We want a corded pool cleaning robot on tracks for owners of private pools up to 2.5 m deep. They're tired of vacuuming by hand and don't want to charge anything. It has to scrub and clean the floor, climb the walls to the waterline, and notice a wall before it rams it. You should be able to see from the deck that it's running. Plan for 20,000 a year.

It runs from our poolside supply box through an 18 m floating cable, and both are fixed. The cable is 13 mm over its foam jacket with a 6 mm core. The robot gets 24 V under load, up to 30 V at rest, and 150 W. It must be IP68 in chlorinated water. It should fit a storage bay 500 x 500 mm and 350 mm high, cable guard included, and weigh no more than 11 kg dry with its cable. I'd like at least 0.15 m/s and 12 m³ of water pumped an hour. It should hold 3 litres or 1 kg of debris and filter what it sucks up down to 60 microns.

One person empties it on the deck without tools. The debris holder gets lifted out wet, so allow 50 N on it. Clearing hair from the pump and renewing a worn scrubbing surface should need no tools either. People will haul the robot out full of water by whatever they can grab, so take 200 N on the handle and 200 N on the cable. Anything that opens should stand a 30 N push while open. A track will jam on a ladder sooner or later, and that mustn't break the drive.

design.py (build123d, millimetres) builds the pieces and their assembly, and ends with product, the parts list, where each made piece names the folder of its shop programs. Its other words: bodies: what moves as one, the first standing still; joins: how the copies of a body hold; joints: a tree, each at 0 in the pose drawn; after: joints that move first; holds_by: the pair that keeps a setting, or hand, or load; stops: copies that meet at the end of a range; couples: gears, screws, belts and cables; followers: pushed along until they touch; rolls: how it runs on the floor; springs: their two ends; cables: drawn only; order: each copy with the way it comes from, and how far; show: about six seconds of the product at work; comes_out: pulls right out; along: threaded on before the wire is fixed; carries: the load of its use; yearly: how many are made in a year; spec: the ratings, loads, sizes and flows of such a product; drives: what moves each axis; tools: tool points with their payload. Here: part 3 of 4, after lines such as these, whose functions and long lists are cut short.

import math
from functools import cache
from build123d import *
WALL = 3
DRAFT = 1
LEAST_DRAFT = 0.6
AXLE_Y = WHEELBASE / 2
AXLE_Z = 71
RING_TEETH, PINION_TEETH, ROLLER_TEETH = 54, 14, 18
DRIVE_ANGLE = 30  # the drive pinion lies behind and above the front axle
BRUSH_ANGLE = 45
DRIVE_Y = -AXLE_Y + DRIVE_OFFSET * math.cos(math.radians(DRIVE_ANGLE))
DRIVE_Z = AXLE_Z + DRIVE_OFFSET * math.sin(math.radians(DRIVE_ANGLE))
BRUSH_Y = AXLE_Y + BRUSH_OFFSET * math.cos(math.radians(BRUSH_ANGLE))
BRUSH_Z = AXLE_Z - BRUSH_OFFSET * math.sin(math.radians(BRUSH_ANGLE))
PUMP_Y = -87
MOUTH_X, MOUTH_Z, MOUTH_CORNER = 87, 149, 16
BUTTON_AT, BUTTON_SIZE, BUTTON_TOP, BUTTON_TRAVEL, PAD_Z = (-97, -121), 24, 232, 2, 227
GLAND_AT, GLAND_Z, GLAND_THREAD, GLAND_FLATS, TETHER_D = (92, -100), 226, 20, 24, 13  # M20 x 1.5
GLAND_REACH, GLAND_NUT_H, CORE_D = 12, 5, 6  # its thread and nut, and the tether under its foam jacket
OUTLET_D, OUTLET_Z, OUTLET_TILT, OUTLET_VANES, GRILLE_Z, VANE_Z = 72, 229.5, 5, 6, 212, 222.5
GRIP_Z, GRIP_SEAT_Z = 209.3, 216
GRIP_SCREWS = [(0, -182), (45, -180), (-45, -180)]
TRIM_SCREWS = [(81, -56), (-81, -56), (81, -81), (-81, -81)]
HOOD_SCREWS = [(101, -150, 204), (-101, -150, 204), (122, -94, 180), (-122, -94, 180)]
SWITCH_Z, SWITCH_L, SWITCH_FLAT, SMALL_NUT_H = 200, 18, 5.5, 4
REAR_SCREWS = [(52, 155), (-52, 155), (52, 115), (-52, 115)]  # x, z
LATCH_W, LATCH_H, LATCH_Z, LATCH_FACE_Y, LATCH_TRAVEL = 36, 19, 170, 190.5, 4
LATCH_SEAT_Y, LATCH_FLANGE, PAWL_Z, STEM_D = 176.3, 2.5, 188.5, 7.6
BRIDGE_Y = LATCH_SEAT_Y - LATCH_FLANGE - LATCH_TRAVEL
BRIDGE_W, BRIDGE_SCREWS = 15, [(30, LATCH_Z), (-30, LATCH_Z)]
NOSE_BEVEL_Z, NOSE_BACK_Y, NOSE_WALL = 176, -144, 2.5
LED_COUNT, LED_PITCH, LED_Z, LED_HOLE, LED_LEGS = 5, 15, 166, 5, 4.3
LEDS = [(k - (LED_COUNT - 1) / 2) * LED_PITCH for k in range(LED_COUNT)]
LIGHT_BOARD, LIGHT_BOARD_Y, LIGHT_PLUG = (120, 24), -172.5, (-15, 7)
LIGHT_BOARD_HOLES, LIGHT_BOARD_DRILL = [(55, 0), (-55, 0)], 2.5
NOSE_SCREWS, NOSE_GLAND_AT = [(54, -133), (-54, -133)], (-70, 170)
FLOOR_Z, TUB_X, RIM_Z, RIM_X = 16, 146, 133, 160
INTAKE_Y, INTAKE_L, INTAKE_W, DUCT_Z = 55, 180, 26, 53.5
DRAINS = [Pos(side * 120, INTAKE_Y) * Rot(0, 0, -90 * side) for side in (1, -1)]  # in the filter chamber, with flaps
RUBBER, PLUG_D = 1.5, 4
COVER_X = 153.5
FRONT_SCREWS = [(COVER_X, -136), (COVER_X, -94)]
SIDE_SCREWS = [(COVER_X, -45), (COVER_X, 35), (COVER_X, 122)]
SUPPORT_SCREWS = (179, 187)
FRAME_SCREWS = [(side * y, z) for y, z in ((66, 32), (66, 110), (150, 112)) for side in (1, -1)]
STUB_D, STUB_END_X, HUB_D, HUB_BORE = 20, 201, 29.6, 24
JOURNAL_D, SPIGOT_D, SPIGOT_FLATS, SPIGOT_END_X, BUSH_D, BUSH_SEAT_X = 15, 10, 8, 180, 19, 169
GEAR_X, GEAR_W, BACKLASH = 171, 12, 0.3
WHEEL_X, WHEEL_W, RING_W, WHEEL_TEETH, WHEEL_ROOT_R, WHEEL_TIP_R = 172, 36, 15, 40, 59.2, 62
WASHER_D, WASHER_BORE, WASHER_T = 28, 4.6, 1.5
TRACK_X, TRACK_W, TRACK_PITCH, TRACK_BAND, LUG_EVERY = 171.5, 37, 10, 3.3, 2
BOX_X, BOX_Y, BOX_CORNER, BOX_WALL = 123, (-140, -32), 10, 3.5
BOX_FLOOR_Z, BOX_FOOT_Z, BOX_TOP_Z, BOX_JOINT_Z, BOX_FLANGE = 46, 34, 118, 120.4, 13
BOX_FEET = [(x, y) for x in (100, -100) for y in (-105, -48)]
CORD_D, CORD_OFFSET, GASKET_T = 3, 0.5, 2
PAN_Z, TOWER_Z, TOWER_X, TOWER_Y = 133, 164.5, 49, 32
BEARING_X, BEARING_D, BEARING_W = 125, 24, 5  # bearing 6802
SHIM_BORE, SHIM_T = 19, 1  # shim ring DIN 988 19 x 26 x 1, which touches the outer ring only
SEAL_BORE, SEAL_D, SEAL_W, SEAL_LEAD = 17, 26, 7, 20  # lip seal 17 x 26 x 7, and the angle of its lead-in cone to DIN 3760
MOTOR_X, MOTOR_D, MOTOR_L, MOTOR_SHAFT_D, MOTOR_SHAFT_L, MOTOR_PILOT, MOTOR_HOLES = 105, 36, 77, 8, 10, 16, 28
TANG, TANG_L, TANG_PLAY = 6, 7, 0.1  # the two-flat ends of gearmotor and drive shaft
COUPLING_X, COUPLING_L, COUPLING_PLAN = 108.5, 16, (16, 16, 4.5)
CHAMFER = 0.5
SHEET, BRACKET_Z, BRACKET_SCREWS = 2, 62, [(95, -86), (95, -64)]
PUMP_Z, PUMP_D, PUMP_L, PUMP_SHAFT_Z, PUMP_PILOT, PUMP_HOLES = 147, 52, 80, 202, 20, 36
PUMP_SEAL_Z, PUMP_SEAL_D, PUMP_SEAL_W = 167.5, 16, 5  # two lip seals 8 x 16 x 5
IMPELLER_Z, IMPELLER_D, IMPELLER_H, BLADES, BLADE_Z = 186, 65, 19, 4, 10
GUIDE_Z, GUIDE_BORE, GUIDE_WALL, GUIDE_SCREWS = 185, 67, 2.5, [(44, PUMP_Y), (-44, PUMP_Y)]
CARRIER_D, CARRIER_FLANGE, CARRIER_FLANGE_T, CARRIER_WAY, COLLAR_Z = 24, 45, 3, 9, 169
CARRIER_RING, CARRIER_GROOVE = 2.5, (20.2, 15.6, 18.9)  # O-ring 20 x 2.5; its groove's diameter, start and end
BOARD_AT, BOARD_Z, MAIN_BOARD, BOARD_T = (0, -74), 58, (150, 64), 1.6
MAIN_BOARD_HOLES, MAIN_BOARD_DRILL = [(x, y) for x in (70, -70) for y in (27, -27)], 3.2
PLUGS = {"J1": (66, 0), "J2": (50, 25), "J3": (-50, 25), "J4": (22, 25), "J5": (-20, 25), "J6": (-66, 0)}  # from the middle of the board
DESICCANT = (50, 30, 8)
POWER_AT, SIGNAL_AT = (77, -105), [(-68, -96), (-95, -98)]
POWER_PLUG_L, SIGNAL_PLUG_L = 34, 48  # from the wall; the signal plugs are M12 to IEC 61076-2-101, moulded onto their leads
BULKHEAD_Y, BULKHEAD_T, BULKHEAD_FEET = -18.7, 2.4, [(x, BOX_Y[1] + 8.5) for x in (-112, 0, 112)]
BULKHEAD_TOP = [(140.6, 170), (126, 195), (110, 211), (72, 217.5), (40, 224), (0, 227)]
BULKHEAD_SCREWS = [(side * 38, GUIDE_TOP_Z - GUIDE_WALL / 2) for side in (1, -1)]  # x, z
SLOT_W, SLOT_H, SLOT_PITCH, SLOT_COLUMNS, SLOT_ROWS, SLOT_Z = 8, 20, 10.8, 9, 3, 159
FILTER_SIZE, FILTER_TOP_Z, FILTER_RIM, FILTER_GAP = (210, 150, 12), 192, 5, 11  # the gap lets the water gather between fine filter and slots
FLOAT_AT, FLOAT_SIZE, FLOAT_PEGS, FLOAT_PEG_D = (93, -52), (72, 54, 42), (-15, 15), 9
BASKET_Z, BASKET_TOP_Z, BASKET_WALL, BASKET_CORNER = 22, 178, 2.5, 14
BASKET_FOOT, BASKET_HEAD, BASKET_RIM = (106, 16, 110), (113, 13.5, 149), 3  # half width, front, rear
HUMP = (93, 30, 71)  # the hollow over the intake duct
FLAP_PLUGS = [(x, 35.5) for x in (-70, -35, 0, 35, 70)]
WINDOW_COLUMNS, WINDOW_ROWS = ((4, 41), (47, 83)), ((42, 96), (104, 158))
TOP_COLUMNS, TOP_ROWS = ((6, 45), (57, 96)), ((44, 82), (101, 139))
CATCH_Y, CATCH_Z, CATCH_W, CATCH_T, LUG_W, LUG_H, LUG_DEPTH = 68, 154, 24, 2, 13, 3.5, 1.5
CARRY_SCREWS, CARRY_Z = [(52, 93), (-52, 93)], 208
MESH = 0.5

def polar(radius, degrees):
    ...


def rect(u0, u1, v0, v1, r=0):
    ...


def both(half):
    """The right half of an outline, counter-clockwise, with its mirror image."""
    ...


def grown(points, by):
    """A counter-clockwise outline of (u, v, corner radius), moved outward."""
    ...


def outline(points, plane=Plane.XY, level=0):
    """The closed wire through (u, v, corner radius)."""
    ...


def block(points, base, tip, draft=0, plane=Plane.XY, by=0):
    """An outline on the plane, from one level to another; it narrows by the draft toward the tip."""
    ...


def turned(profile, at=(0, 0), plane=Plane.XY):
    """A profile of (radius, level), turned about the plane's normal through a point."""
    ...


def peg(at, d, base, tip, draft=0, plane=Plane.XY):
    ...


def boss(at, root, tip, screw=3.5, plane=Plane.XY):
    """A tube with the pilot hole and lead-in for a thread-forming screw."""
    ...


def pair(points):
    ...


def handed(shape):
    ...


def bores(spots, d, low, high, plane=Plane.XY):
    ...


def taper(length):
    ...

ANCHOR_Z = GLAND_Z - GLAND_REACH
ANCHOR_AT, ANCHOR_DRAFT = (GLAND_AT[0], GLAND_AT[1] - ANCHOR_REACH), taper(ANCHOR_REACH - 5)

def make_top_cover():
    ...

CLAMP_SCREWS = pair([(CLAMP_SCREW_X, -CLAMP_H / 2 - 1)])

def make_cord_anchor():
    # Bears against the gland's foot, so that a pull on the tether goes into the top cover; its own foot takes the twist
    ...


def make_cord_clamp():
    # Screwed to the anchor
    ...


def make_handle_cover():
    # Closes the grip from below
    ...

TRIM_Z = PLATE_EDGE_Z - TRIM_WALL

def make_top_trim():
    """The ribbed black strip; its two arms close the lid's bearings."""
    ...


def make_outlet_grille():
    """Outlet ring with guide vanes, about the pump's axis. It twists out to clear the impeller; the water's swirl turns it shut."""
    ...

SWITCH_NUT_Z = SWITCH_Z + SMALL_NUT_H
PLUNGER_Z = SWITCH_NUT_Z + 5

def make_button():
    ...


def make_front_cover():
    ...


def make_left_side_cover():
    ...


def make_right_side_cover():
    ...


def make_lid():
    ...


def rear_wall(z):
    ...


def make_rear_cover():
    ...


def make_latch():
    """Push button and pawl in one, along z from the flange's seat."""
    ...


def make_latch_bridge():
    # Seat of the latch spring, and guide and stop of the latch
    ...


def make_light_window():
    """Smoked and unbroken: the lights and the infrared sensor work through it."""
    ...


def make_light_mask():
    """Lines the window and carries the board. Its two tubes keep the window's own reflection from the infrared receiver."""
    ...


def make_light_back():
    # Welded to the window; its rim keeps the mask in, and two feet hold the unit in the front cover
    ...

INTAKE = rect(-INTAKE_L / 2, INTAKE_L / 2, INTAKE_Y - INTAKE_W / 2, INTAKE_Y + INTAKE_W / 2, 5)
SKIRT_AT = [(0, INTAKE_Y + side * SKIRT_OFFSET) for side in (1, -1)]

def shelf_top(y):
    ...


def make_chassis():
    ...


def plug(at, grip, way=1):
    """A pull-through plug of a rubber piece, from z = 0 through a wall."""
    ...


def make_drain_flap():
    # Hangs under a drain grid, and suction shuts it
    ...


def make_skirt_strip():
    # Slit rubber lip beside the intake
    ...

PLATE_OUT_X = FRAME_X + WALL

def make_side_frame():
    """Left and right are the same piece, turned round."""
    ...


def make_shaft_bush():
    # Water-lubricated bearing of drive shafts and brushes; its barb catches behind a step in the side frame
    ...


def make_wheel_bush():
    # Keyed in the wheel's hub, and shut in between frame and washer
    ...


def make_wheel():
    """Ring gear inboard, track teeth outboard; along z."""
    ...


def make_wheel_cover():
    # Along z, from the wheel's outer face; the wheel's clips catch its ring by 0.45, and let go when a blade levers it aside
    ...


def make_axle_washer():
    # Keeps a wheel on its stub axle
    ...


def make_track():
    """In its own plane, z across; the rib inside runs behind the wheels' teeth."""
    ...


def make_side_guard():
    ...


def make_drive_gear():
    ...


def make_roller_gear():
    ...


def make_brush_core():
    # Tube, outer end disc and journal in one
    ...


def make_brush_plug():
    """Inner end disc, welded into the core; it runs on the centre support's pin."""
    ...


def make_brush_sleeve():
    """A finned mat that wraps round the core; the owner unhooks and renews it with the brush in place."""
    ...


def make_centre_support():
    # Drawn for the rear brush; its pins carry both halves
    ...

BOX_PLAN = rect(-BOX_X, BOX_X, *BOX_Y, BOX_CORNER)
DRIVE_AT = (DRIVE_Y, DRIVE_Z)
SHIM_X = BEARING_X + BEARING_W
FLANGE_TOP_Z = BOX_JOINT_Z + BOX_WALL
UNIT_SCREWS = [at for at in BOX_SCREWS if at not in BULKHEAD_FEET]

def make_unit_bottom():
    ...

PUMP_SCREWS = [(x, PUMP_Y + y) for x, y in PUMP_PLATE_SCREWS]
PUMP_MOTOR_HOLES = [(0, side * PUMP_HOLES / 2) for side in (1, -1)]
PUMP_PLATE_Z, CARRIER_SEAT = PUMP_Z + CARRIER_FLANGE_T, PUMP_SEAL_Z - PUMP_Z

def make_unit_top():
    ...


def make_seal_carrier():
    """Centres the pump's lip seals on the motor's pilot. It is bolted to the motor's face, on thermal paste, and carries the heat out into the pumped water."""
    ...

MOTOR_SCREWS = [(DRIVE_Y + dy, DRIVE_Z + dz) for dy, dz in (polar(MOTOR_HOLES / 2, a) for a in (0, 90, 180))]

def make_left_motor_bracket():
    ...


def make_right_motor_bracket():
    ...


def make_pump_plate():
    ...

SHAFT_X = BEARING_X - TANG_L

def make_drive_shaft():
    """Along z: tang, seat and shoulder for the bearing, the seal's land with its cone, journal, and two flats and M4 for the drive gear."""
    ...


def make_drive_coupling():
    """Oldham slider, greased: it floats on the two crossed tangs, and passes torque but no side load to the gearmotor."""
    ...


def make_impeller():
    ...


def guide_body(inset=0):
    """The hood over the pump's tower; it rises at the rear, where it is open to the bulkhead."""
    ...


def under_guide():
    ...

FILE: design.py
def make_flow_guide():
    """Leads the water from the bulkhead's slots through a bell mouth past the impeller."""
    bore, top, roof = GUIDE_BORE / 2, GRILLE_Z - 0.4, GUIDE_Z + GUIDE_WALL
    with BuildPart() as guide:
        add(guide_body())
        add([guide_body(GUIDE_WALL), *under_guide(), block(rect(-70, 70, BULKHEAD_Y, 10), 100, 220)], mode=Mode.SUBTRACT)
        add(turned([(0, GUIDE_Z), (bore + 5, GUIDE_Z), (bore + 5, roof), (bore + 3, roof + 2), (bore + 2.5, top), (0, top)], (0, PUMP_Y)))
        add(turned([(0, GUIDE_Z), (bore + 3.8, GUIDE_Z), (bore + 1.4, GUIDE_Z + 1.3), (bore + 0.3, GUIDE_Z + 4), (bore, top), (0, top)], (0, PUMP_Y)),
            mode=Mode.SUBTRACT)
        add(bores(BULKHEAD_SCREWS, 7.8, -BULKHEAD_Y, 13.5 - BULKHEAD_Y, Plane.XZ))
        add([peg(at, 2.9, -BULKHEAD_Y, 11.5 - BULKHEAD_Y, LEAST_DRAFT, Plane.XZ) for at in BULKHEAD_SCREWS], mode=Mode.SUBTRACT)
        add(bores(GUIDE_SCREWS, 3.9, GUIDE_Z - 1, roof + 1), mode=Mode.SUBTRACT)
    return guide.part


BULKHEAD_Z = FLOOR_Z + WALL + 0.3
FILTER_Y = BULKHEAD_Y + BULKHEAD_T + FILTER_GAP
FILTER_RIM_Y = FILTER_Y + FILTER_SIZE[2] - 3
FILTER_OUTLINE = rect(-FILTER_SIZE[0] / 2, FILTER_SIZE[0] / 2, FILTER_TOP_Z - FILTER_SIZE[1], FILTER_TOP_Z, 6)

def make_bulkhead():
    """Shuts the filter chamber off from the open front. Its slots keep fingers from the impeller; the frame round them holds the fine filter, which
    all the water from the basket must pass."""
    side, ledge, back, middle = TUB_X - WALL - 0.3, 158.7, BULKHEAD_Y + BULKHEAD_T, FILTER_TOP_Z - FILTER_SIZE[1] / 2
    rests = [rect(x - 1, x + 1, middle - FILTER_SIZE[1] / 2 - 1, middle + FILTER_SIZE[1] / 2 + 1) for x in (-90, -60, 60, 90)]
    edge = [(side - taper(RIM_Z - BULKHEAD_Z), BULKHEAD_Z, 1), (side, RIM_Z), (side, ledge), (BULKHEAD_TOP[0][0], ledge), *BULKHEAD_TOP]
    with BuildPart() as bulkhead:
        with BuildSketch(Plane.XZ.offset(-BULKHEAD_Y)):
            add(Face(outline(both(edge))))
            with Locations((0, SLOT_Z)), GridLocations(SLOT_PITCH, SLOT_H + 2.5, SLOT_COLUMNS, SLOT_ROWS):
                RectangleRounded(SLOT_W, SLOT_H, 2.5, mode=Mode.SUBTRACT)
            with Locations(BULKHEAD_SCREWS):
                Circle(1.95, mode=Mode.SUBTRACT)
        extrude(amount=-BULKHEAD_T)
        add(block(FILTER_OUTLINE, -back, -FILTER_RIM_Y, LEAST_DRAFT, Plane.XZ, by=2) - block(FILTER_OUTLINE, -FILTER_RIM_Y, -back, LEAST_DRAFT, Plane.XZ))
        add([block(rest, -back, -FILTER_Y, LEAST_DRAFT, Plane.XZ) - block(FILTER_OUTLINE, -back, -FILTER_Y, -30, Plane.XZ, by=-14) for rest in rests])
        for x, y in BULKHEAD_FEET:
            add(block(rect(x - 10, x + 10, FLANGE_TOP_Z, FLANGE_TOP_Z + WALL), -BULKHEAD_Y - 1, 6 - y, LEAST_DRAFT, Plane.XZ))
            add(block([(x + 1.95, y + 1.95, 1.9), (x - 1.95, y + 1.95, 1.9), (x - 2.2, y - 12), (x + 2.2, y - 12)], FLANGE_TOP_Z - 1, FLANGE_TOP_Z + 4),
                mode=Mode.SUBTRACT)
    return bulkhead.part


def make_float():
    length, width, height = FLOAT_SIZE
    with BuildPart() as foam:
        with BuildSketch():
            RectangleRounded(length, width, 10)
        extrude(amount=height, taper=2)
        fillet(foam.edges().group_by(Axis.Z)[-1], 6)
        add([peg((x, 0), FLOAT_PEG_D - 0.4, 0, 28, LEAST_DRAFT) for x in FLOAT_PEGS], mode=Mode.SUBTRACT)
    return foam.part


def circuit_board(size, holes, d):
    with BuildPart() as board:
        with BuildSketch():
            Rectangle(*size)
            with Locations(holes):
                Circle(d / 2, mode=Mode.SUBTRACT)
        extrude(amount=BOARD_T)
    return board.part


def make_main_board():
    return circuit_board(MAIN_BOARD, MAIN_BOARD_HOLES, MAIN_BOARD_DRILL)


def make_light_board():
    return circuit_board(LIGHT_BOARD, LIGHT_BOARD_HOLES, LIGHT_BOARD_DRILL)


# ---- Basket ----
BASKET_EDGE = BASKET_HEAD[0] + BASKET_RIM
HOOK_X, HOOK_KNEE_Z, HOOK_TIP_Z = BASKET_EDGE + 0.4, CATCH_Z - 5, CATCH_Z - 12


def basket_plan(z, by=0):
    f = (z - BASKET_Z) / (BASKET_TOP_Z - BASKET_Z)
    x, front, rear = (a + (b - a) * f for a, b in zip(BASKET_FOOT, BASKET_HEAD))
    return rect(-x - by, x + by, front - by, rear + by * 1.03, BASKET_CORNER + by)


def basket_body(inset=0):
    body = Solid.make_loft([outline(basket_plan(z, -inset), level=z) for z in (BASKET_Z + inset, BASKET_TOP_Z + 2 * inset)], ruled=True)
    x, front, rear = HUMP
    return body - block(rect(-x, x, front, rear, 7), DUCT_Z + inset, BASKET_Z - 2, -DRAFT, by=inset)


def basket_windows():
    across = [block(rect(*sorted((side * a, side * b)), low, high, 5), start, end, plane=Plane.XZ)
              for a, b in WINDOW_COLUMNS for side in (1, -1) for low, high in WINDOW_ROWS for start, end in ((-22, 0), (-105, -160))]
    rear = lambda z: basket_plan(z)[2][1] - BASKET_CORNER - 8
    sides = [[(36, low, 5), (CATCH_Y - 10, low, 5), (CATCH_Y - 10, high, 5), (36, high, 5)] for low, high in WINDOW_ROWS]
    sides += [[(CATCH_Y + 10, low, 4), (rear(low), low, 4), (rear(high), high, 4), (CATCH_Y + 10, high, 4)] for low, high in WINDOW_ROWS]
    return across + [piece for points in sides for piece in handed(block(points, 101, 120, plane=Plane.YZ))]


def make_basket():
    tip = HOOK_X + LUG_DEPTH
    lug = [(BASKET_FOOT[0], CATCH_Z - taper(tip - BASKET_FOOT[0])), (tip, CATCH_Z), (tip, CATCH_Z + 1), (HOOK_X - 0.5, CATCH_Z + LUG_H - 0.2),
           (BASKET_FOOT[0], CATCH_Z + LUG_H)]
    width = block(rect(CATCH_Y - LUG_W / 2, CATCH_Y + LUG_W / 2, 140, 170), tip, BASKET_FOOT[0], -DRAFT, Plane.YZ)
    with BuildPart() as basket:
        add(basket_body())
        add(block(basket_plan(BASKET_TOP_Z, BASKET_RIM), BASKET_TOP_Z - BASKET_WALL, BASKET_TOP_Z))
        add(handed(block(lug, 0, -2 * CATCH_Y, plane=Plane.XZ) & width))  # lugs for the cover's hooks
        add(basket_body(BASKET_WALL), mode=Mode.SUBTRACT)
        add([*basket_windows(), block(INTAKE, DUCT_Z - 1, DUCT_Z + 4), *bores(FLAP_PLUGS, PLUG_D + 0.2, DUCT_Z - 1, DUCT_Z + 4)], mode=Mode.SUBTRACT)
    return basket.part


BASKET_LID_Z = BASKET_TOP_Z + BASKET_WALL


def hook_eyes(end):
    eye = rect(CATCH_Y - LUG_W / 2 - 0.5, CATCH_Y + LUG_W / 2 + 0.5, CATCH_Z - 0.1, CATCH_Z + LUG_H + 1, 0.5)
    return handed(block(eye, HOOK_X - 1, end, plane=Plane.YZ))


def make_basket_cover():
    outer = HOOK_X + CATCH_T
    hook = [(HOOK_X - 1.2, BASKET_LID_Z), (HOOK_X - 1.2, BASKET_TOP_Z), (HOOK_X - 0.25, BASKET_TOP_Z), (HOOK_X + 0.1, HOOK_KNEE_Z), (HOOK_X + 3, HOOK_TIP_Z),
            (outer + 2.8, HOOK_TIP_Z), (outer + 0.3, HOOK_KNEE_Z), (outer, BASKET_LID_Z)]
    with BuildPart() as cover:
        with BuildSketch(Plane.XY.offset(BASKET_TOP_Z)):
            add(Face(outline(basket_plan(BASKET_TOP_Z, BASKET_RIM + 2.4))))
            for (a, b), (front, rear) in ((column, row) for column in TOP_COLUMNS for row in TOP_ROWS):
                with Locations(pair([((a + b) / 2, (front + rear) / 2)])):
                    RectangleRounded(b - a, rear - front, 7, mode=Mode.SUBTRACT)
            with Locations(CARRY_SCREWS):
                Circle(1.95, mode=Mode.SUBTRACT)
        extrude(amount=BASKET_WALL)
        # Locating lip, a rib under the handle, and two hooks with an eye and a flared thumb tab
        lip = basket_plan(BASKET_TOP_Z - 3, -BASKET_WALL - 0.3)
        add(block(lip, BASKET_TOP_Z, BASKET_TOP_Z - 3) - block(lip, BASKET_TOP_Z, BASKET_TOP_Z - 3, by=-1.8))
        add(block(rect(-108.8, 108.8, TOP_ROWS[0][1] + 4.5, TOP_ROWS[0][1] + 6.4), BASKET_TOP_Z, BASKET_TOP_Z - 12, LEAST_DRAFT))
        width = block(rect(100, 130, CATCH_Y - CATCH_W / 2, CATCH_Y + CATCH_W / 2), BASKET_LID_Z, HOOK_TIP_Z - 1, DRAFT)
        add(handed(block(hook, 0, -2 * CATCH_Y, plane=Plane.XZ) & width))
        add(hook_eyes(outer + 1), mode=Mode.SUBTRACT)
    return cover.part


def carry_body(inset=0):
    x, y = CARRY_SCREWS[0]
    return block(rect(-x - 9.5, x + 9.5, y - 9.5, y + 9.5, 9.4), CARRY_Z - 8 - inset, CARRY_Z - inset, 2 * DRAFT, by=-inset)


def make_basket_handle():
    with BuildPart() as handle:
        add(carry_body())
        add(carry_body(BASKET_WALL), mode=Mode.SUBTRACT)
        add([boss(at, CARRY_Z - 2, BASKET_LID_Z) for at in CARRY_SCREWS])
    return handle.part


def make_inlet_flap():
    # The non-return flap over the basket's inlet
    with BuildPart() as flap:
        with BuildSketch():
            with Locations((0, (HUMP[1] + HUMP[2]) / 2 + 1)):
                RectangleRounded(2 * HUMP[0], HUMP[2] - HUMP[1], 5)
        extrude(amount=RUBBER)
        add([plug(at, BASKET_WALL, -1) for at in FLAP_PLUGS])
    return flap.part


MESH_Z = WINDOW_ROWS[0][0] - 6, WINDOW_ROWS[1][1] + 7
MESH_X = WINDOW_COLUMNS[1][1] + 5
END_MESH = rect(-MESH_X, MESH_X, 0, MESH_Z[1] - MESH_Z[0] + 2, 3)
SIDE_MESH = [(31, 0, 3), (97, 0, 3), (128, MESH_Z[1] - MESH_Z[0], 3), (31, MESH_Z[1] - MESH_Z[0], 3)]
TOP_MESH = rect(-TOP_COLUMNS[1][1] - 4, TOP_COLUMNS[1][1] + 4, -4, TOP_ROWS[0][1] - TOP_ROWS[0][0] + 4, 10)


def mesh_panel(points):
    with BuildPart() as panel:
        extrude(Face(outline(points)), MESH, dir=(0, 0, 1))
    return panel.part


def make_end_mesh():
    return mesh_panel(END_MESH)


def make_side_mesh():
    return mesh_panel(SIDE_MESH)


def make_top_mesh():
    return mesh_panel(TOP_MESH)


# Wire, outside, coils, free length and fitted length
LATCH_SPRING = (0.8, 10, 7, 25, LATCH_FACE_Y - 2 - BRIDGE_Y)
BUTTON_SPRING = (1, 16.5, 6, 34, BUTTON_TOP - 2.4 - SWITCH_NUT_Z)


def coil(wire, outside, coils, free, fitted):
    with BuildPart() as spring:
        with BuildSketch():
            Circle(outside / 2)
            Circle(outside / 2 - wire, mode=Mode.SUBTRACT)
        extrude(amount=fitted)
    return spring.part


def make_latch_spring():
    return coil(*LATCH_SPRING)


def make_button_spring():
    return coil(*BUTTON_SPRING)


# ---- Bought parts, along z ----
def revolved(*profile):
    with BuildPart() as part:
        with BuildSketch(Plane.XZ):
            Polygon(*profile, align=None)
        revolve(axis=Axis.Z)
    return part.part


@cache
def pan_screw(d, length, head, height, tip):
    with BuildPart() as screw:
        add(revolved((0, -length), (d / 2 - tip * 0.5, -length), (d / 2, tip - length), (d / 2, 0), (head / 2, 0), (head / 2, height * 0.55),
                     (head * 0.33, height), (0, height)))
        with Locations((0, 0, height)):
            Box(d, d / 5, height, mode=Mode.SUBTRACT)
            Box(d / 5, d, height, mode=Mode.SUBTRACT)
    return screw.part


def tapping_screw(d, length):
    return pan_screw(d, length, round(1.9 * d, 1), round(0.83 * d, 1), 0.8 * d)


def make_thumb_screw():
    """M4 x 10 with a high head, which fingers turn to free the impeller."""
    return revolved((0, -10), (1.75, -10), (2, -9.5), (2, 0), (4, 0), (4, 6), (8, 6), (8, 9.5), (0, 9.5))


def ring(bore, outside, width):
    return revolved((bore / 2, 0), (outside / 2, 0), (outside / 2, width), (bore / 2, width))


def lip_seal(bore, outside, width):
    return revolved((bore / 2, 0), (outside / 2, 0), (outside / 2, width), (outside / 2 - 1.2, width), (outside / 2 - 1.2, 1.5), (bore / 2 + 1.3, 1.5),
                    (bore / 2 + 1.3, width - 0.5), (bore / 2, width - 0.5))


def make_cord_seal():
    with BuildPart() as seal:
        path = outline(grown(BOX_PLAN, CORD_OFFSET), level=(BOX_TOP_Z + BOX_JOINT_Z) / 2)
        with BuildSketch(Plane(path @ 0, z_dir=path % 0)):
            Circle(CORD_D / 2)
        sweep(path=path)
    return seal.part


def make_carrier_ring():
    with BuildPart() as seal:
        Torus((CARRIER_GROOVE[0] + CARRIER_D + 0.1) / 4, CARRIER_RING / 2)
    return seal.part


def motor_case(d, length, pilot, holes, screw, step):
    with BuildPart() as case:
        add(revolved((0, -length), (d / 2 - 2, -length), (d / 2 - 0.4, 2 - length), (d / 2 - 0.4, -step), (d / 2, -step), (d / 2, 0), (pilot / 2, 0),
                     (pilot / 2, SHEET), (MOTOR_SHAFT_D / 2 + 0.03, SHEET),
                     (MOTOR_SHAFT_D / 2 + 0.03, -12), (0, -12)))
        add(bores(holes, screw, -8, 0), mode=Mode.SUBTRACT)
    return case.part


GEARMOTOR_HOLES = [polar(MOTOR_HOLES / 2, 90 * k) for k in range(4)]


def motor_shaft(length, flat_from, flats, tapped=False):
    """flats: how far each lies from the axis."""
    r = MOTOR_SHAFT_D / 2
    with BuildPart() as shaft:
        add(turned([(0, -11.9), (r, -11.9), (r, length - CHAMFER), (r - CHAMFER, length), (0, length)]))
        add([block(rect(-5, 5, *sorted((at, 2 * at))), flat_from, length) for at in flats], mode=Mode.SUBTRACT)
        if tapped:
            add(peg((0, 0), 4, length - 10, length), mode=Mode.SUBTRACT)
    return shaft.part


def hexagon(flats):
    return [polar(flats / math.sqrt(3), 60 * k) for k in range(6)]


def make_gland():
    """Cable gland M20 x 1.5 with a six-sided body, a ribbed cap nut and a spiral bend guard."""
    bore, cap, start, pitch, turns = TETHER_D / 2 + 0.2, 5, 23, 8, 6
    coil_at = lambda k: Plane((0, 0, start - 2 + pitch * k / 8), (*polar(1, 45 * k), 0), (*polar(1, 45 * k - 90), 0))
    section = lambda k: [(bore + 0.1, -2.2), (11.8 - 2.6 * k / 8 / turns, -1.5), (11.8 - 2.6 * k / 8 / turns, 1.5), (bore + 0.1, 2.2)]
    top = start + pitch * turns
    with BuildPart() as gland:
        add(revolved((bore, -GLAND_REACH), (GLAND_THREAD / 2, -GLAND_REACH), (GLAND_THREAD / 2, cap), (13.4, cap), (13.4, 16), (12.4, 18), (12, start),
                     (bore, start)))
        add(nut(GLAND_FLATS, 2 * bore + 1, cap - 0.6))
        with Locations((0, 0, cap)), PolarLocations(13.4, 14):
            Box(2.2, 2.4, 10, align=(Align.CENTER, Align.CENTER, Align.MIN))
        add(Solid.make_loft([outline(section(k), coil_at(k)) for k in range(8 * turns + 3)]))
        add(revolved((bore, top - 2), (9.7, top - 2), (9.3, top + 9), (bore, top + 9)))
    return gland.part


def nut(flats, thread, height):
    with BuildPart() as part:
        extrude(Face(outline(hexagon(flats))), height, dir=(0, 0, 1))
        Cylinder(thread / 2, 3 * height, mode=Mode.SUBTRACT)
    return part.part


def gasket(d):
    """A flat seal under a flange, which squeezes it by a fifth."""
    low, high = -0.1 * GASKET_T, 0.9 * GASKET_T
    return revolved((d / 2, low), (d / 2 + 3.4, low), (d / 2 + 3.4, high), (d / 2, high))


def socket(d):
    """A sealed panel socket: flange and seal outside, thread through the wall."""
    return revolved((0, -10), (d / 2, -10), (d / 2, 0.8 * GASKET_T), (d / 2 + 3.5, 0.8 * GASKET_T), (d / 2 + 3.5, 3), (d / 2 - 1, 3), (d / 2 - 1, 11), (0, 11))


def cable_plug(d, length):
    with BuildPart() as part:
        add(revolved((d / 2 - 1, 3), (d / 2 + 2, 3), (d / 2 + 2, 15), (d / 2, 17), (d / 4 + 1.5, length), (0, length), (0, 11), (d / 2 - 1, 11)))
    return part.part


def make_lead_gland():
    return revolved((2.1, -8), (6, -8), (6, 0.8 * GASKET_T), (9.5, 0.8 * GASKET_T), (9.5, 4), (7.5, 4), (7.5, 12), (5, 15), (2.1, 15))


def switch_hole(low, high, by=0):
    """The switch's thread with the flat that keeps it from turning."""
    return peg((0, 0), 12 + 2 * by, low, high) & block(rect(-7, SWITCH_FLAT + by, -7, 7), low, high)


def make_switch_case():
    top = PLUNGER_Z - SWITCH_Z - BUTTON_TRAVEL - 1.5
    with BuildPart() as case:
        add([peg((0, 0), 16, -WALL - SWITCH_L, -WALL), switch_hole(-WALL, top)])
        add(peg((0, 0), 5.1, -6, top), mode=Mode.SUBTRACT)
    return case.part


def make_switch_plunger():
    top = PLUNGER_Z - SWITCH_Z
    return revolved((0, -3), (2.5, -3), (2.5, top - 1.5), (4.5, top - 1.5), (4.5, top), (0, top))


def make_led():
    with BuildPart() as led:
        add(revolved((0, 0), (1.9, 0), (1.9, 1), (1.5, 1), (1.5, 4.2), (0.9, 5.1), (0, 5.3)))
        Box(3, 0.5, LED_LEGS, align=(Align.CENTER, Align.CENTER, Align.MAX))
    return led.part


def make_fine_filter():
    """Pleated fleece in a soft rim, which is squeezed into the bulkhead's frame; it pulls out by its tab once the basket is out."""
    (width, height, depth), pleats = FILTER_SIZE, 25
    reach, rear = width / 2 - FILTER_RIM + 1, FILTER_Y + depth
    folds = [(reach * (k / pleats - 1), rear - 2.5 if k % 2 else FILTER_Y + 0.5) for k in range(2 * pleats + 1)]
    with BuildPart() as cartridge:
        add(block(FILTER_OUTLINE, -rear, -FILTER_Y, 2 * DRAFT, Plane.XZ, by=0.4) - block(FILTER_OUTLINE, -rear, -FILTER_Y, plane=Plane.XZ, by=-FILTER_RIM))
        add(block([*folds, *((x, y + 2) for x, y in folds[::-1])], FILTER_TOP_Z - height + FILTER_RIM - 1, FILTER_TOP_Z - FILTER_RIM + 1))
        add(block(rect(-20, 20, FILTER_TOP_Z - 4, FILTER_TOP_Z + 12, 3), -rear, 2.5 - rear, plane=Plane.XZ))
    return cartridge.part


def make_desiccant():
    with BuildPart() as bag:
        Box(*DESICCANT, align=(Align.CENTER, Align.CENTER, Align.MIN))
        fillet(bag.edges(), 3)
    return bag.part


# ---- Places ----
SIDES = (1, -1)  # left, right
CORNERS = [(side, end) for side in SIDES for end in (-1, 1)]  # left front, left rear, right front, right rear
OVER = Rot(180, 0, 0)
BACKWARD, FORWARD = Rot(-90, 0, 0), Rot(90, 0, 0)  # z to the rear, z to the front


def outward(side, x, y, z, spin=0):
    """On one side of the robot, with z pointing outward."""
    return Rot(0, 0, 90 - 90 * side) * Location(Plane.YZ) * Pos(side * y, z, x) * Rot(0, 0, spin)


def in_mesh(direction, teeth):
    """The turn of a gear that lies in this direction from the middle of its ring gear."""
    return (direction * (1 - RING_TEETH / teeth) + 180 / teeth) % (360 / teeth) - 180 / teeth


def on_drive(side, x):
    return outward(side, x, DRIVE_Y, DRIVE_Z, in_mesh(90 - side * (90 - DRIVE_ANGLE), PINION_TEETH))


def on_brush(side, end, x=0):
    return outward(side, x, end * BRUSH_Y, BRUSH_Z, in_mesh(-90 + side * end * (90 - BRUSH_ANGLE), ROLLER_TEETH))


def on_axle(side, end, x):
    return outward(side, x, end * AXLE_Y, AXLE_Z)


def on_basket_wall(spot, across):
    """On the inside of a basket wall. spot gives a point of that wall from the basket's outline."""
    low, high = (Vector(*spot(basket_plan(z, -BASKET_WALL)), z) for z in MESH_Z)
    return Location(Plane(low, across, Vector(across).cross(high - low)))


BOARD_SCREWS = [(BOARD_AT[0] + x, BOARD_AT[1] + y) for x, y in MAIN_BOARD_HOLES]

if __name__ == "__main__":
    short_screw, screw, big_screw = tapping_screw(3.5, 9.5), tapping_screw(3.5, 13), tapping_screw(4.2, 16)
    m3_screw, m4_screw = pan_screw(3, 6, 5.6, 2.4, 0.4), pan_screw(4, 10, 8, 3.1, 0.5)
    wheel, wheel_bush, wheel_cover, washer, track = make_wheel(), make_wheel_bush(), make_wheel_cover(), make_axle_washer(), make_track()
    frame, guard, bush, drive_gear, roller_gear = make_side_frame(), make_side_guard(), make_shaft_bush(), make_drive_gear(), make_roller_gear()
    core, end_plug, sleeve, support = make_brush_core(), make_brush_plug(), make_brush_sleeve(), make_centre_support()
    drain_flap, strip, foam, shaft, led = make_drain_flap(), make_skirt_strip(), make_float(), make_drive_shaft(), make_led()
    end_mesh, side_mesh, top_mesh = make_end_mesh(), make_side_mesh(), make_top_mesh()
    gearmotor, coupling = motor_case(MOTOR_D, MOTOR_L, MOTOR_PILOT, GEARMOTOR_HOLES, 3, 27), make_drive_coupling()
    gearmotor_shaft = motor_shaft(MOTOR_SHAFT_L, MOTOR_SHAFT_L - TANG_L, (TANG / 2, -TANG / 2))
    small_nut, big_nut = nut(17, 12, SMALL_NUT_H), nut(GLAND_FLATS, GLAND_THREAD, GLAND_NUT_H)
    assembly = Compound(children=[
        Location() * make_chassis(),  # Chassis-1
        *[Pos(0, 0, FLOOR_Z) * place * drain_flap for place in DRAINS],  # Drain flap
        *[Pos(*at, FLOOR_Z) * Rot(0, 0, turn) * strip for at, turn in zip(SKIRT_AT, (0, 180))],  # Skirt strip
        *[Rot(0, 0, turn) * support for turn in (180, 0)],  # Centre support
        *[Pos(0, end * y, shelf_top(end * y)) * screw for end in (-1, 1) for y in SUPPORT_SCREWS],  # Support screw
        Location() * make_unit_bottom(),  # Unit bottom-1
        Location() * make_unit_top(),  # Unit top-1
        Location() * make_cord_seal(),  # Cord seal-1
        *[Pos(*at, FLANGE_TOP_Z) * screw for at in UNIT_SCREWS],  # Unit screw
        Location() * make_bulkhead(),  # Bulkhead-1
        *[Pos(*at, FLANGE_TOP_Z + WALL) * tapping_screw(3.5, 16) for at in BULKHEAD_FEET],  # Bulkhead foot screw
        *[Pos(x, BULKHEAD_Y + BULKHEAD_T, z) * BACKWARD * screw for x, z in BULKHEAD_SCREWS],  # Bulkhead screw
        *[Pos(*at, BOX_FOOT_Z - WALL) * OVER * tapping_screw(4.2, 13) for at in BOX_FEET],  # Foot screw
        Pos(*BOARD_AT, BOARD_Z) * make_main_board(),  # Main board-1
        *[Pos(*at, BOARD_Z + BOARD_T) * tapping_screw(2.9, 9.5) for at in BOARD_SCREWS],  # Board screw
        Pos(0, BOARD_AT[1], BOX_FLOOR_Z + BOX_WALL) * make_desiccant(),  # Desiccant bag-1
        Location() * make_left_motor_bracket(),  # Left motor bracket-1
        Location() * make_right_motor_bracket(),  # Right motor bracket-1
        *[Pos(*at, BRACKET_Z + SHEET) * screw for at in pair(BRACKET_SCREWS)],  # Bracket screw
        *[outward(side, MOTOR_X, DRIVE_Y, DRIVE_Z) * gearmotor for side in SIDES],  # Gearmotor
        *[on_drive(side, MOTOR_X) * gearmotor_shaft for side in SIDES],  # Gearmotor shaft
        *[outward(side, MOTOR_X + SHEET, *at) * m3_screw for side in SIDES for at in MOTOR_SCREWS],  # Motor screw
        *[on_drive(side, SHAFT_X) * shaft for side in SIDES],  # Drive shaft
        *[on_drive(side, COUPLING_X) * coupling for side in SIDES],  # Drive coupling
        *[on_drive(side, BEARING_X) * ring(18, BEARING_D, BEARING_W) for side in SIDES],  # Bearing outer ring
        *[on_drive(side, BEARING_X) * ring(JOURNAL_D, 17.9, BEARING_W) for side in SIDES],  # Bearing inner ring
        *[on_drive(side, SHIM_X) * ring(SHIM_BORE, SEAL_D - 0.2, SHIM_T) for side in SIDES],  # Shim ring
        *[on_drive(side, SHIM_X + SHIM_T) * lip_seal(SEAL_BORE, SEAL_D, SEAL_W) for side in SIDES],  # Shaft seal
        *[on_drive(side, GEAR_X) * drive_gear for side in SIDES],  # Drive gear
        *[on_drive(side, GEAR_X + GEAR_W) * m4_screw for side in SIDES],  # Drive gear screw
        Pos(0, PUMP_Y, PUMP_PLATE_Z) * make_pump_plate(),  # Pump plate-1
        Pos(0, PUMP_Y, PUMP_Z) * motor_case(PUMP_D, PUMP_L, PUMP_PILOT, PUMP_MOTOR_HOLES, 4, 12),  # Pump motor-1
        Pos(0, PUMP_Y, PUMP_Z) * motor_shaft(PUMP_SHAFT_Z - PUMP_Z, IMPELLER_Z - PUMP_Z, (3.5,), True),  # Pump motor shaft-1
        *[Pos(x, PUMP_Y + y, PUMP_PLATE_Z + SHEET) * pan_screw(4, 12, 8, 3.1, 0.5) for x, y in PUMP_MOTOR_HOLES],  # Pump motor screw
        *[Pos(*at, PUMP_PLATE_Z) * OVER * short_screw for at in PUMP_SCREWS],  # Pump plate screw
        Pos(0, PUMP_Y, PUMP_Z) * make_seal_carrier(),  # Seal carrier-1
        Pos(0, PUMP_Y, PUMP_Z + sum(CARRIER_GROOVE[1:]) / 2) * make_carrier_ring(),  # Carrier O-ring-1
        *[Pos(0, PUMP_Y, PUMP_SEAL_Z + k * PUMP_SEAL_W) * lip_seal(MOTOR_SHAFT_D, PUMP_SEAL_D, PUMP_SEAL_W) for k in range(2)],  # Pump seal
        Pos(0, PUMP_Y, IMPELLER_Z) * make_impeller(),  # Impeller-1
        Pos(0, PUMP_Y, IMPELLER_Z + IMPELLER_H) * make_thumb_screw(),  # Impeller screw-1
        Location() * make_flow_guide(),  # Flow guide-1
        *[Pos(*at, GUIDE_Z + GUIDE_WALL) * screw for at in GUIDE_SCREWS],  # Guide screw
        Pos(*POWER_AT, PAN_Z) * socket(20),  # Power socket-1
        Pos(*POWER_AT, PAN_Z) * gasket(20),  # Large gasket-1
        Pos(*POWER_AT, PAN_Z) * cable_plug(20, POWER_PLUG_L),  # Power plug-1
        Pos(*POWER_AT, PAN_Z - BOX_WALL) * OVER * big_nut,  # Large nut-1
        *[Pos(*at, PAN_Z) * socket(12) for at in SIGNAL_AT],  # Signal socket
        *[Pos(*at, PAN_Z) * gasket(12) for at in SIGNAL_AT],  # Small gasket
        *[Pos(*at, PAN_Z) * cable_plug(12, SIGNAL_PLUG_L) for at in SIGNAL_AT],  # Signal plug
        *[Pos(*at, PAN_Z - BOX_WALL) * OVER * small_nut for at in SIGNAL_AT],  # Small nut
        *[Pos(*at, PAN_Z) * foam for at in pair([FLOAT_AT])],  # Float
        Location() * make_rear_cover(),  # Rear cover-1
        *[Pos(x, rear_wall(z - 3) - WALL, z) * FORWARD * screw for x, z in REAR_SCREWS],  # Rear screw
        Pos(0, LATCH_SEAT_Y, LATCH_Z) * FORWARD * Rot(0, 180, 0) * make_latch(),  # Latch-1
        Pos(0, BRIDGE_Y, LATCH_Z) * BACKWARD * make_latch_spring(),  # Latch spring-1
        Pos(0, BRIDGE_Y, LATCH_Z) * BACKWARD * make_latch_bridge(),  # Latch bridge-1
        *[Pos(x, BRIDGE_Y - WALL, z) * FORWARD * screw for x, z in BRIDGE_SCREWS],  # Bridge screw
        Location() * make_left_side_cover(),  # Left side cover-1
        Location() * make_right_side_cover(),  # Right side cover-1
        *[Pos(*at, RIM_Z - WALL + taper(COVER_X - TUB_X)) * OVER * screw for at in pair(SIDE_SCREWS)],  # Side screw
        Location() * make_basket(),  # Basket-1
        Pos(0, 0, DUCT_Z + BASKET_WALL) * make_inlet_flap(),  # Inlet flap-1
        on_basket_wall(lambda plan: (0, plan[0][1]), (-1, 0, 0)) * end_mesh,  # End mesh-1
        on_basket_wall(lambda plan: (0, plan[2][1]), (1, 0, 0)) * end_mesh,  # End mesh-2
        on_basket_wall(lambda plan: (plan[1][0], 0), (0, 1, 0)) * Pos(0, 0, -MESH) * side_mesh,  # Side mesh-1
        on_basket_wall(lambda plan: (plan[0][0], 0), (0, 1, 0)) * side_mesh,  # Side mesh-2
        Location() * make_fine_filter(),  # Fine filter-1
        Location() * make_basket_cover(),  # Basket cover-1
        *[Pos(0, front, BASKET_TOP_Z - MESH) * top_mesh for front, _ in TOP_ROWS],  # Top mesh
        Location() * make_basket_handle(),  # Basket handle-1
        *[Pos(*at, BASKET_TOP_Z) * OVER * screw for at in CARRY_SCREWS],  # Basket screw
        Location() * make_front_cover(),  # Front cover-1
        *[Pos(*at, RIM_Z - WALL + taper(COVER_X - TUB_X)) * OVER * screw for at in pair(FRONT_SCREWS)],  # Front screw
        Location() * make_light_window(),  # Light window-1
        Location() * make_light_mask(),  # Light mask-1
        Location() * make_light_back(),  # Light back-1
        Pos(0, LIGHT_BOARD_Y + BOARD_T, LED_Z) * FORWARD * make_light_board(),  # Light board-1
        *[Pos(x, LIGHT_BOARD_Y - LED_LEGS, LED_Z) * FORWARD * led for x in LEDS],  # Status LED
        *[Pos(x, LIGHT_BOARD_Y + BOARD_T, LED_Z) * BACKWARD * tapping_screw(2.2, 6.5) for x, _ in LIGHT_BOARD_HOLES],  # Light board screw
        Pos(NOSE_GLAND_AT[0], NOSE_BACK_Y + NOSE_WALL, NOSE_GLAND_AT[1]) * BACKWARD * make_lead_gland(),  # Lead gland-1
        Pos(NOSE_GLAND_AT[0], NOSE_BACK_Y + NOSE_WALL, NOSE_GLAND_AT[1]) * BACKWARD * gasket(12),  # Small gasket-3
        Pos(NOSE_GLAND_AT[0], NOSE_BACK_Y, NOSE_GLAND_AT[1]) * FORWARD * small_nut,  # Small nut-3
        *[Pos(*at, MOUTH_Z + 3) * screw for at in NOSE_SCREWS],  # Light screw

        Pos(*BUTTON_AT, SWITCH_Z) * make_switch_case(),  # Switch-1
        Pos(*BUTTON_AT, SWITCH_Z) * make_switch_plunger(),  # Switch plunger-1
        Pos(*BUTTON_AT, SWITCH_Z) * small_nut,  # Small nut-4
        Pos(*BUTTON_AT, SWITCH_NUT_Z) * make_button_spring(),  # Button spring-1
        Pos(*BUTTON_AT) * make_button(),  # Button-1
        Location() * make_top_cover(),  # Top cover-1
        *[Pos(x, y, z - WALL) * OVER * screw for x, y, z in HOOD_SCREWS],  # Hood screw
        Location() * make_handle_cover(),  # Handle cover-1
        *[Pos(*at, GRIP_SEAT_Z - 2.5) * OVER * screw for at in GRIP_SCREWS],  # Handle screw
        Pos(0, PUMP_Y) * make_outlet_grille(),  # Outlet grille-1
        Pos(*GLAND_AT, GLAND_Z) * make_gland(),  # Cable gland-1
        Pos(*GLAND_AT, GLAND_Z - WALL) * OVER * big_nut,  # Large nut-2
        Pos(*GLAND_AT, ANCHOR_Z) * make_cord_anchor(),  # Cord anchor-1
        Pos(*ANCHOR_AT, ANCHOR_Z - WALL + ANCHOR_DRAFT) * OVER * short_screw,  # Anchor screw-1
        Pos(*GLAND_AT, ANCHOR_Z) * make_cord_clamp(),  # Cord clamp-1
        *[Pos(GLAND_AT[0] + x, GLAND_AT[1] + WALL, ANCHOR_Z + z) * BACKWARD * screw for x, z in CLAMP_SCREWS],  # Clamp screw
        Location() * make_lid(),  # Lid-1
        Location() * make_top_trim(),  # Top trim-1
        *[Pos(*at, TRIM_Z) * OVER * short_screw for at in TRIM_SCREWS],  # Trim screw
        *[on_brush(*corner) * core for corner in CORNERS],  # Brush core
        *[on_brush(*corner) * sleeve for corner in CORNERS],  # Brush sleeve
        *[on_brush(*corner) * end_plug for corner in CORNERS],  # Brush plug
        *[Rot(0, 0, turn) * frame for turn in (0, 180)],  # Side frame
        *[outward(side, BUSH_SEAT_X, *at) * OVER * bush for side in SIDES for at in ((-BRUSH_Y, BRUSH_Z), (BRUSH_Y, BRUSH_Z), DRIVE_AT)],  # Shaft bush
        *[outward(side, PLATE_OUT_X, *at) * big_screw for side in SIDES for at in FRAME_SCREWS],  # Frame screw
        *[on_brush(*corner, GEAR_X) * roller_gear for corner in CORNERS],  # Roller gear
        *[on_brush(*corner, GEAR_X + GEAR_W) * screw for corner in CORNERS],  # Roller screw
        *[outward(side, TRACK_X, 0, AXLE_Z) * track for side in SIDES],  # Track
        *[on_axle(*corner, WHEEL_X) * wheel for corner in CORNERS],  # Wheel
        *[on_axle(*corner, WHEEL_X) * wheel_bush for corner in CORNERS],  # Wheel bush
        *[on_axle(*corner, STUB_END_X) * washer for corner in CORNERS],  # Axle washer
        *[on_axle(*corner, STUB_END_X + WASHER_T) * big_screw for corner in CORNERS],  # Axle screw
        *[on_axle(*corner, WHEEL_X + WHEEL_W) * wheel_cover for corner in CORNERS],  # Wheel cover
        *[Rot(0, 0, turn) * guard for turn in (0, 180)],  # Side guard
    ])


# ---- The product ----
BLUE, BLACK, SLATE, PALE = "#1d3a80 plastic", "#141416 plastic", "#2e3033 plastic", "#dcdedd plastic"
UP, DOWN, FRONT, REAR = [0, 0, 1], [0, 0, -1], [0, -1, 0], [0, 1, 0]
LEFT, RIGHT = [1, 0, 0], [-1, 0, 0]
SIDE_NAMES = ("left", "right")
CORNER_NAMES = ("left front", "left rear", "right front", "right rear")
GEARMOTOR = "geared DC motor 36 mm, 24 V 15 W, 27:1, 100 rpm, 0.5 N m, with Hall encoder, shaft 8 with two flats"
PUMP_MOTOR = "DC motor 52 mm, 24 V 50 W, 2850 rpm, ball bearings, thermal cut-out"
SWITCH = "sealed push switch M12 with a lit plunger and a flat, rear mounting, IP68, 24 V 0.1 A, with a moulded lead"
MADE = {  # material, finish
    "Chassis": ("PC-ABS", SLATE), "Side frame": ("PBT-GF30", SLATE), "Side guard": ("ASA", "#232426 plastic"), "Wheel cover": ("ASA", "#232426 plastic"),
    "Front cover": ("ASA", BLUE), "Top cover": ("ASA", BLUE), "Handle cover": ("ASA", BLUE), "Left side cover": ("ASA", BLUE),
    "Right side cover": ("ASA", BLUE),
    "Rear cover": ("ASA", BLACK), "Top trim": ("ASA", "#38383a plastic"), "Lid": ("PC", "#2238a0 clear"), "Outlet grille": ("ASA", PALE),
    "Button": ("PC", "#dcdedd clear"), "Cord anchor": ("PBT-GF30", SLATE), "Cord clamp": ("PBT-GF30", SLATE), "Light mask": ("ABS", "#0c0c0d plastic"),
    "Latch": ("acetal (POM)", PALE), "Latch bridge": ("ABS", BLACK), "Light window": ("PC", "#050506 clear"), "Light back": ("PC", BLACK),
    "Unit bottom": ("PC-ABS", BLACK), "Unit top": ("PC-ABS", BLACK), "Flow guide": ("ABS", SLATE), "Bulkhead": ("ABS", BLACK),
    "Seal carrier": ("aluminium 6061-T6", "anodised aluminium"),
    "Impeller": ("PP-GF30", "#55585c plastic"),
    "Left motor bracket": ("galvanised steel DX51D", "zinc steel"), "Right motor bracket": ("galvanised steel DX51D", "zinc steel"),
    "Pump plate": ("galvanised steel DX51D", "zinc steel"),
    "Drive coupling": ("sintered steel", "steel"),
    "Drive shaft": ("stainless steel 316", "stainless steel"), "Axle washer": ("stainless steel 316", "stainless steel"),
    "Drive gear": ("acetal (POM)", PALE), "Roller gear": ("acetal (POM)", PALE), "Shaft bush": ("acetal (POM)", PALE), "Wheel bush": ("acetal (POM)", PALE),
    "Wheel": ("PBT-GF30", "#83868a plastic"), "Track": ("TPU", "#3c3f43 rubber"), "Centre support": ("acetal (POM)", PALE), "Brush core": ("ABS", PALE),
    "Brush plug": ("ABS", PALE),
    "Brush sleeve": ("TPE", "#161617 rubber"),
    "Basket": ("PP", "#8496c0 plastic"), "Basket cover": ("PP", "#8496c0 plastic"), "Basket handle": ("PP", "#8496c0 plastic"),
    "End mesh": ("fabric", "grey fabric"), "Side mesh": ("fabric", "grey fabric"), "Top mesh": ("fabric", "grey fabric"),  # woven polyester, 180 micrometres
    "Inlet flap": ("rubber EPDM", "black rubber"), "Drain flap": ("rubber EPDM", "black rubber"), "Skirt strip": ("rubber EPDM", "black rubber"),
    "Float": ("foam", "black foam"),
    "Latch spring": ("stainless steel 304", "stainless steel"), "Button spring": ("stainless steel 304", "stainless steel"),
    "Main board": ("FR4", "green"), "Light board": ("FR4", "black")}
SCREWS = {  # all of A4 stainless steel; the metric ones have a locking patch
    "TAPPING 2.2x6.5": ["Light board screw"], "TAPPING 2.9x9.5": ["Board screw"], "TAPPING 3.5x9.5": ["Pump plate screw", "Anchor screw", "Trim screw"],
    "TAPPING 3.5x13": ["Support screw", "Unit screw", "Bracket screw", "Guide screw", "Rear screw", "Bridge screw", "Side screw", "Basket screw", "Front screw",
                       "Light screw", "Hood screw", "Handle screw", "Roller screw", "Bulkhead screw", "Clamp screw"],
    "TAPPING 3.5x16": ["Bulkhead foot screw"], "TAPPING 4.2x13": ["Foot screw"], "TAPPING 4.2x16": ["Frame screw", "Axle screw"],
    "ISO7045 M3x6": ["Motor screw"],
    "ISO7045 M4x12": ["Pump motor screw"],
    "ISO7045 M4x10": ["Drive gear screw"]}


def copies(piece, *numbers):
    """One number: the first so many copies. More: just these."""
    return [f"{piece}-{k}" for k in (range(1, numbers[0] + 1) if len(numbers) == 1 else numbers)]


def thread(d, pitch, start, end, male=False, at=(0, 0)):
    return {"male": male, "d": d, "pitch": pitch, "from": [*at, start], "to": [*at, end]}


def bought(name, finish, material, grams, *threads):
    return {"bought": name, "finish": finish, "material": material, "grams": grams, **({"threads": list(threads)} if threads else {})}


def put(names, way=None, travel=0, **more):
    return {"put": [names] if isinstance(names, str) else names, **({"from": way, "travel": travel} if way else {}), **more}


def group(name, *steps):
    return {"group": name, "steps": list(steps)}


def hinge(name, at, axis=(1, 0, 0), **more):
    return {"name": name, "type": "hinge", "on": "frame", "moves": name, "at": list(at), "axis": list(axis), **more}


def cable(d, finish, *points):
    return {"d": d, "finish": finish, "through": [["frame", list(at), list(way)] for at, way in points]}


def drive_steps(k, side):
    out, name = [side, 0, 0], SIDE_NAMES[k - 1]
    return [group(f"{name} motor", put([f"Gearmotor-{k}", f"Gearmotor shaft-{k}"]), put(f"{name.capitalize()} motor bracket-1", out, 25),
                  put(copies("Motor screw", 3 * k - 2, 3 * k - 1, 3 * k), out, 12)),
            put(f"@{name} motor", path=[[-8 * side, 0, 0], [0, 0, 80]]), put(copies("Bracket screw", k, k + 2), UP, 70),
            put(f"Drive coupling-{k}", out, 35),
            # The bearing is pressed onto the shaft by its inner ring, then into the box by its outer ring; the seal comes last, back first up the cone
            group(f"{name} shaft", put(f"Drive shaft-{k}"), put([f"Bearing outer ring-{k}", f"Bearing inner ring-{k}"], [-side, 0, 0], 15)),
            put(f"@{name} shaft", out, 25), put(f"Shim ring-{k}", out, 55), put(f"Shaft seal-{k}", out, 55)]


def side_steps(k, side):
    # The track is stretched by hand while the second wheel goes in
    out, name, ends, steps = [side, 0, 0], SIDE_NAMES[k - 1], (2 * k - 1, 2 * k), []
    back = [-side, 0, 0]
    for n in ends:
        steps += [group(f"brush {n}", put(f"Brush core-{n}"), put(f"Brush plug-{n}", back, 20), put(f"Brush sleeve-{n}", in_place="wound")),
                  put(f"@brush {n}", out, 190),
                  group(f"wheel {n}", put(f"Wheel-{n}"), put(f"Wheel bush-{n}", back, 40))]
    return [*steps, group(f"{name} frame", put(f"Side frame-{k}"), put(copies("Shaft bush", 3 * k - 2, 3 * k - 1, 3 * k), out, 15)),
            put(f"@{name} frame", out, 30),
            put(copies("Frame screw", *range(6 * k - 5, 6 * k + 1)), out, 25), put([*copies("Roller gear", *ends), f"Drive gear-{k}"], out, 35),
            put([*copies("Roller screw", *ends), f"Drive gear screw-{k}"], out, 25),
            put(f"Track-{k}", out, 45), *(put(f"@wheel {n}", out, 45) for n in ends), put(copies("Axle washer", *ends), out, 12),
            put(copies("Axle screw", *ends), out, 25),
            put(copies("Wheel cover", *ends), out, 15), put(f"Side guard-{k}", out, 60)]


def at_plug(name):
    return (BOARD_AT[0] + PLUGS[name][0], BOARD_AT[1] + PLUGS[name][1], BOARD_Z + BOARD_T), DOWN


product = {
    "name": "Corded tracked pool cleaner",
    "yearly": 20000,
    "pieces": {
        **{name: {"folder": name.lower().replace(" ", "_"), "material": material, "finish": finish} for name, (material, finish) in MADE.items()},
        **{name: {"bought": size, "material": "stainless steel 316", "finish": "stainless steel"} for size, names in SCREWS.items() for name in names},
        "Gearmotor": bought(GEARMOTOR, "zinc steel", "steel", 380, *(thread(3, 0.5, 0, -8, at=at) for at in GEARMOTOR_HOLES)),
        "Gearmotor shaft": bought(GEARMOTOR, "steel", "steel", 11),
        "Pump motor": bought(PUMP_MOTOR, "zinc steel", "steel", 725, *(thread(4, 0.7, 0, -8, at=at) for at in PUMP_MOTOR_HOLES)),
        "Pump motor shaft": bought(PUMP_MOTOR, "stainless steel", "stainless steel 316", 24, thread(4, 0.7, PUMP_SHAFT_Z - PUMP_Z, PUMP_SHAFT_Z - PUMP_Z - 10)),
        "Bearing outer ring": {"bought": "BEARING 6802"},
        "Bearing inner ring": {"bought": "BEARING 6802"},
        "Shim ring": bought("shim ring DIN 988 19 x 26 x 1, A2", "stainless steel", "stainless steel 304", 2),
        "Shaft seal": bought("double-lip shaft seal 17 x 26 x 7, FKM", "black rubber", "rubber FKM", 5),
        "Pump seal": bought("lip shaft seal 8 x 16 x 5, FKM", "black rubber", "rubber FKM", 2),
        "Cord seal": bought("O-ring 218 x 3, EPDM", "black rubber", "rubber EPDM", 6),
        "Carrier O-ring": bought("O-ring 20 x 2.5, EPDM", "black rubber", "rubber EPDM", 0.4),
        "Large gasket": bought("flat gasket M20 x 2 thick, EPDM", "black rubber", "rubber EPDM", 0.6),
        "Small gasket": bought("flat gasket M12 x 2 thick, EPDM", "black rubber", "rubber EPDM", 0.4),
        "Cable gland": bought("cable gland M20 x 1.5 with spiral bend guard, IP68", "#2a2b2e plastic", "PA6", 20,
                              thread(GLAND_THREAD, 1.5, 0, -GLAND_REACH, True)),
        "Lead gland": bought("cable gland M12 x 1.5, IP68", BLACK, "PA6", 4, thread(12, 1.5, 0, -8, True)),
        "Large nut": bought("lock nut M20 x 1.5, 24 across flats, A4", "stainless steel", "stainless steel 316", 8, thread(GLAND_THREAD, 1.5, 0, GLAND_NUT_H)),
        "Small nut": bought("lock nut M12 x 1.5", BLACK, "PA6", 1, thread(12, 1.5, 0, SMALL_NUT_H)),
        "Power socket": bought("keyed panel socket M20, 3 poles, 30 V 10 A, IP68", BLACK, "PA6", 16, thread(20, 1.5, 0, -10, True)),
        "Power plug": bought("keyed locking plug, rewirable, 3 poles, 30 V 10 A, IP68", BLACK, "PA6", 22),
        "Signal socket": bought("keyed panel socket M12, 12 poles, IP68", BLACK, "PA6", 7, thread(12, 1.5, 0, -10, True)),
        "Signal plug": bought("keyed locking plug M12, 12 poles, IP68, moulded onto its lead", BLACK, "PA6", 12),
        "Switch": bought(SWITCH, BLACK, "PA6", 7, thread(12, 1.5, -WALL, SMALL_NUT_H + 1.5, True)),
        "Switch plunger": bought(SWITCH, "#19e0e0 plastic", "PC", 1),
        "Status LED": {"bought": "LED 3", "finish": "#19e0e0 plastic"},
        "Impeller screw": bought("knurled thumb screw M4 x 10, head 16 x 9.5, A4", "stainless steel", "stainless steel 316", 9, thread(4, 0.7, 0, -10, True)),
        "Fine filter": bought("pleated filter panel 210 x 150 x 12 with a soft rim, 50 micrometres", "white fabric", "fabric", 70),
        "Desiccant bag": bought("desiccant bag 10 g", "#c8a878 paper", "paper", 11)},
    "bodies": {
        "frame": ["Chassis-1"],
        **{f"{name} wheel": [f"{piece}-{k}" for piece in ("Wheel", "Wheel bush", "Wheel cover")] for k, name in enumerate(CORNER_NAMES, 1)},
        **{f"{name} brush": [f"{piece}-{k}" for piece in ("Brush core", "Brush sleeve", "Brush plug", "Roller gear", "Roller screw")]
           for k, name in enumerate(CORNER_NAMES, 1)},
        **{f"{name} drive": [f"{piece}-{k}" for piece in ("Drive shaft", "Gearmotor shaft", "Drive coupling", "Bearing inner ring", "Drive gear",
                                                          "Drive gear screw")] for k, name in enumerate(SIDE_NAMES, 1)},
        "impeller": ["Impeller-1", "Pump motor shaft-1", "Impeller screw-1"],
        "lid": ["Lid-1"], "latch": ["Latch-1"], "button": ["Button-1"], "plunger": ["Switch plunger-1"],
        "basket": ["Basket-1", "Basket cover-1", "Basket handle-1", "Inlet flap-1",
                   *(c for piece in ("End mesh", "Side mesh", "Top mesh", "Basket screw") for c in copies(piece, 2))]},
    "joins": [
        *([c, "Chassis-1", "snap"] for c in copies("Drain flap", 2) + copies("Skirt strip", 2)),
        # Lip seals are drawn at their nominal sizes; their grip lies in their rubber
        *([c, "Unit bottom-1", "press"] for c in copies("Bearing outer ring", 2) + copies("Shaft seal", 2)),
        *([f"Bearing inner ring-{k}", f"Drive shaft-{k}", "press"] for k in (1, 2)),
        *([c, "Seal carrier-1", "press"] for c in copies("Pump seal", 2)), *([c, "Unit top-1", "press"] for c in copies("Float", 2)),
        # The plugs lock by a coupling ring
        ["Power plug-1", "Power socket-1", "press"], *([f"Signal plug-{k}", f"Signal socket-{k}", "press"] for k in (1, 2)),
        ["Outlet grille-1", "Top cover-1", "snap"], ["Fine filter-1", "Bulkhead-1", "press"],
        ["Inlet flap-1", "Basket-1", "snap"], ["Basket cover-1", "Basket-1", "snap"],
        # Under a hot tool the PP melts through the weave; the polyester itself doesn't fuse
        *([c, "Basket-1", "weld"] for c in copies("End mesh", 2) + copies("Side mesh", 2)), *([c, "Basket cover-1", "weld"] for c in copies("Top mesh", 2)),
        ["Light back-1", "Light window-1", "weld"], *([c, "Light board-1", "solder"] for c in copies("Status LED", LED_COUNT)),
        *([f"Shaft bush-{k}", f"Side frame-{(k + 2) // 3}", "snap"] for k in range(1, 7)), *([f"Side guard-{k}", f"Side frame-{k}", "snap"] for k in (1, 2)),
        *(join for k in range(1, 5) for join in ([f"Brush plug-{k}", f"Brush core-{k}", "weld"], [f"Brush sleeve-{k}", f"Brush core-{k}", "snap"],
                                                   [f"Wheel bush-{k}", f"Wheel-{k}", "press"], [f"Wheel cover-{k}", f"Wheel-{k}", "snap"]))],
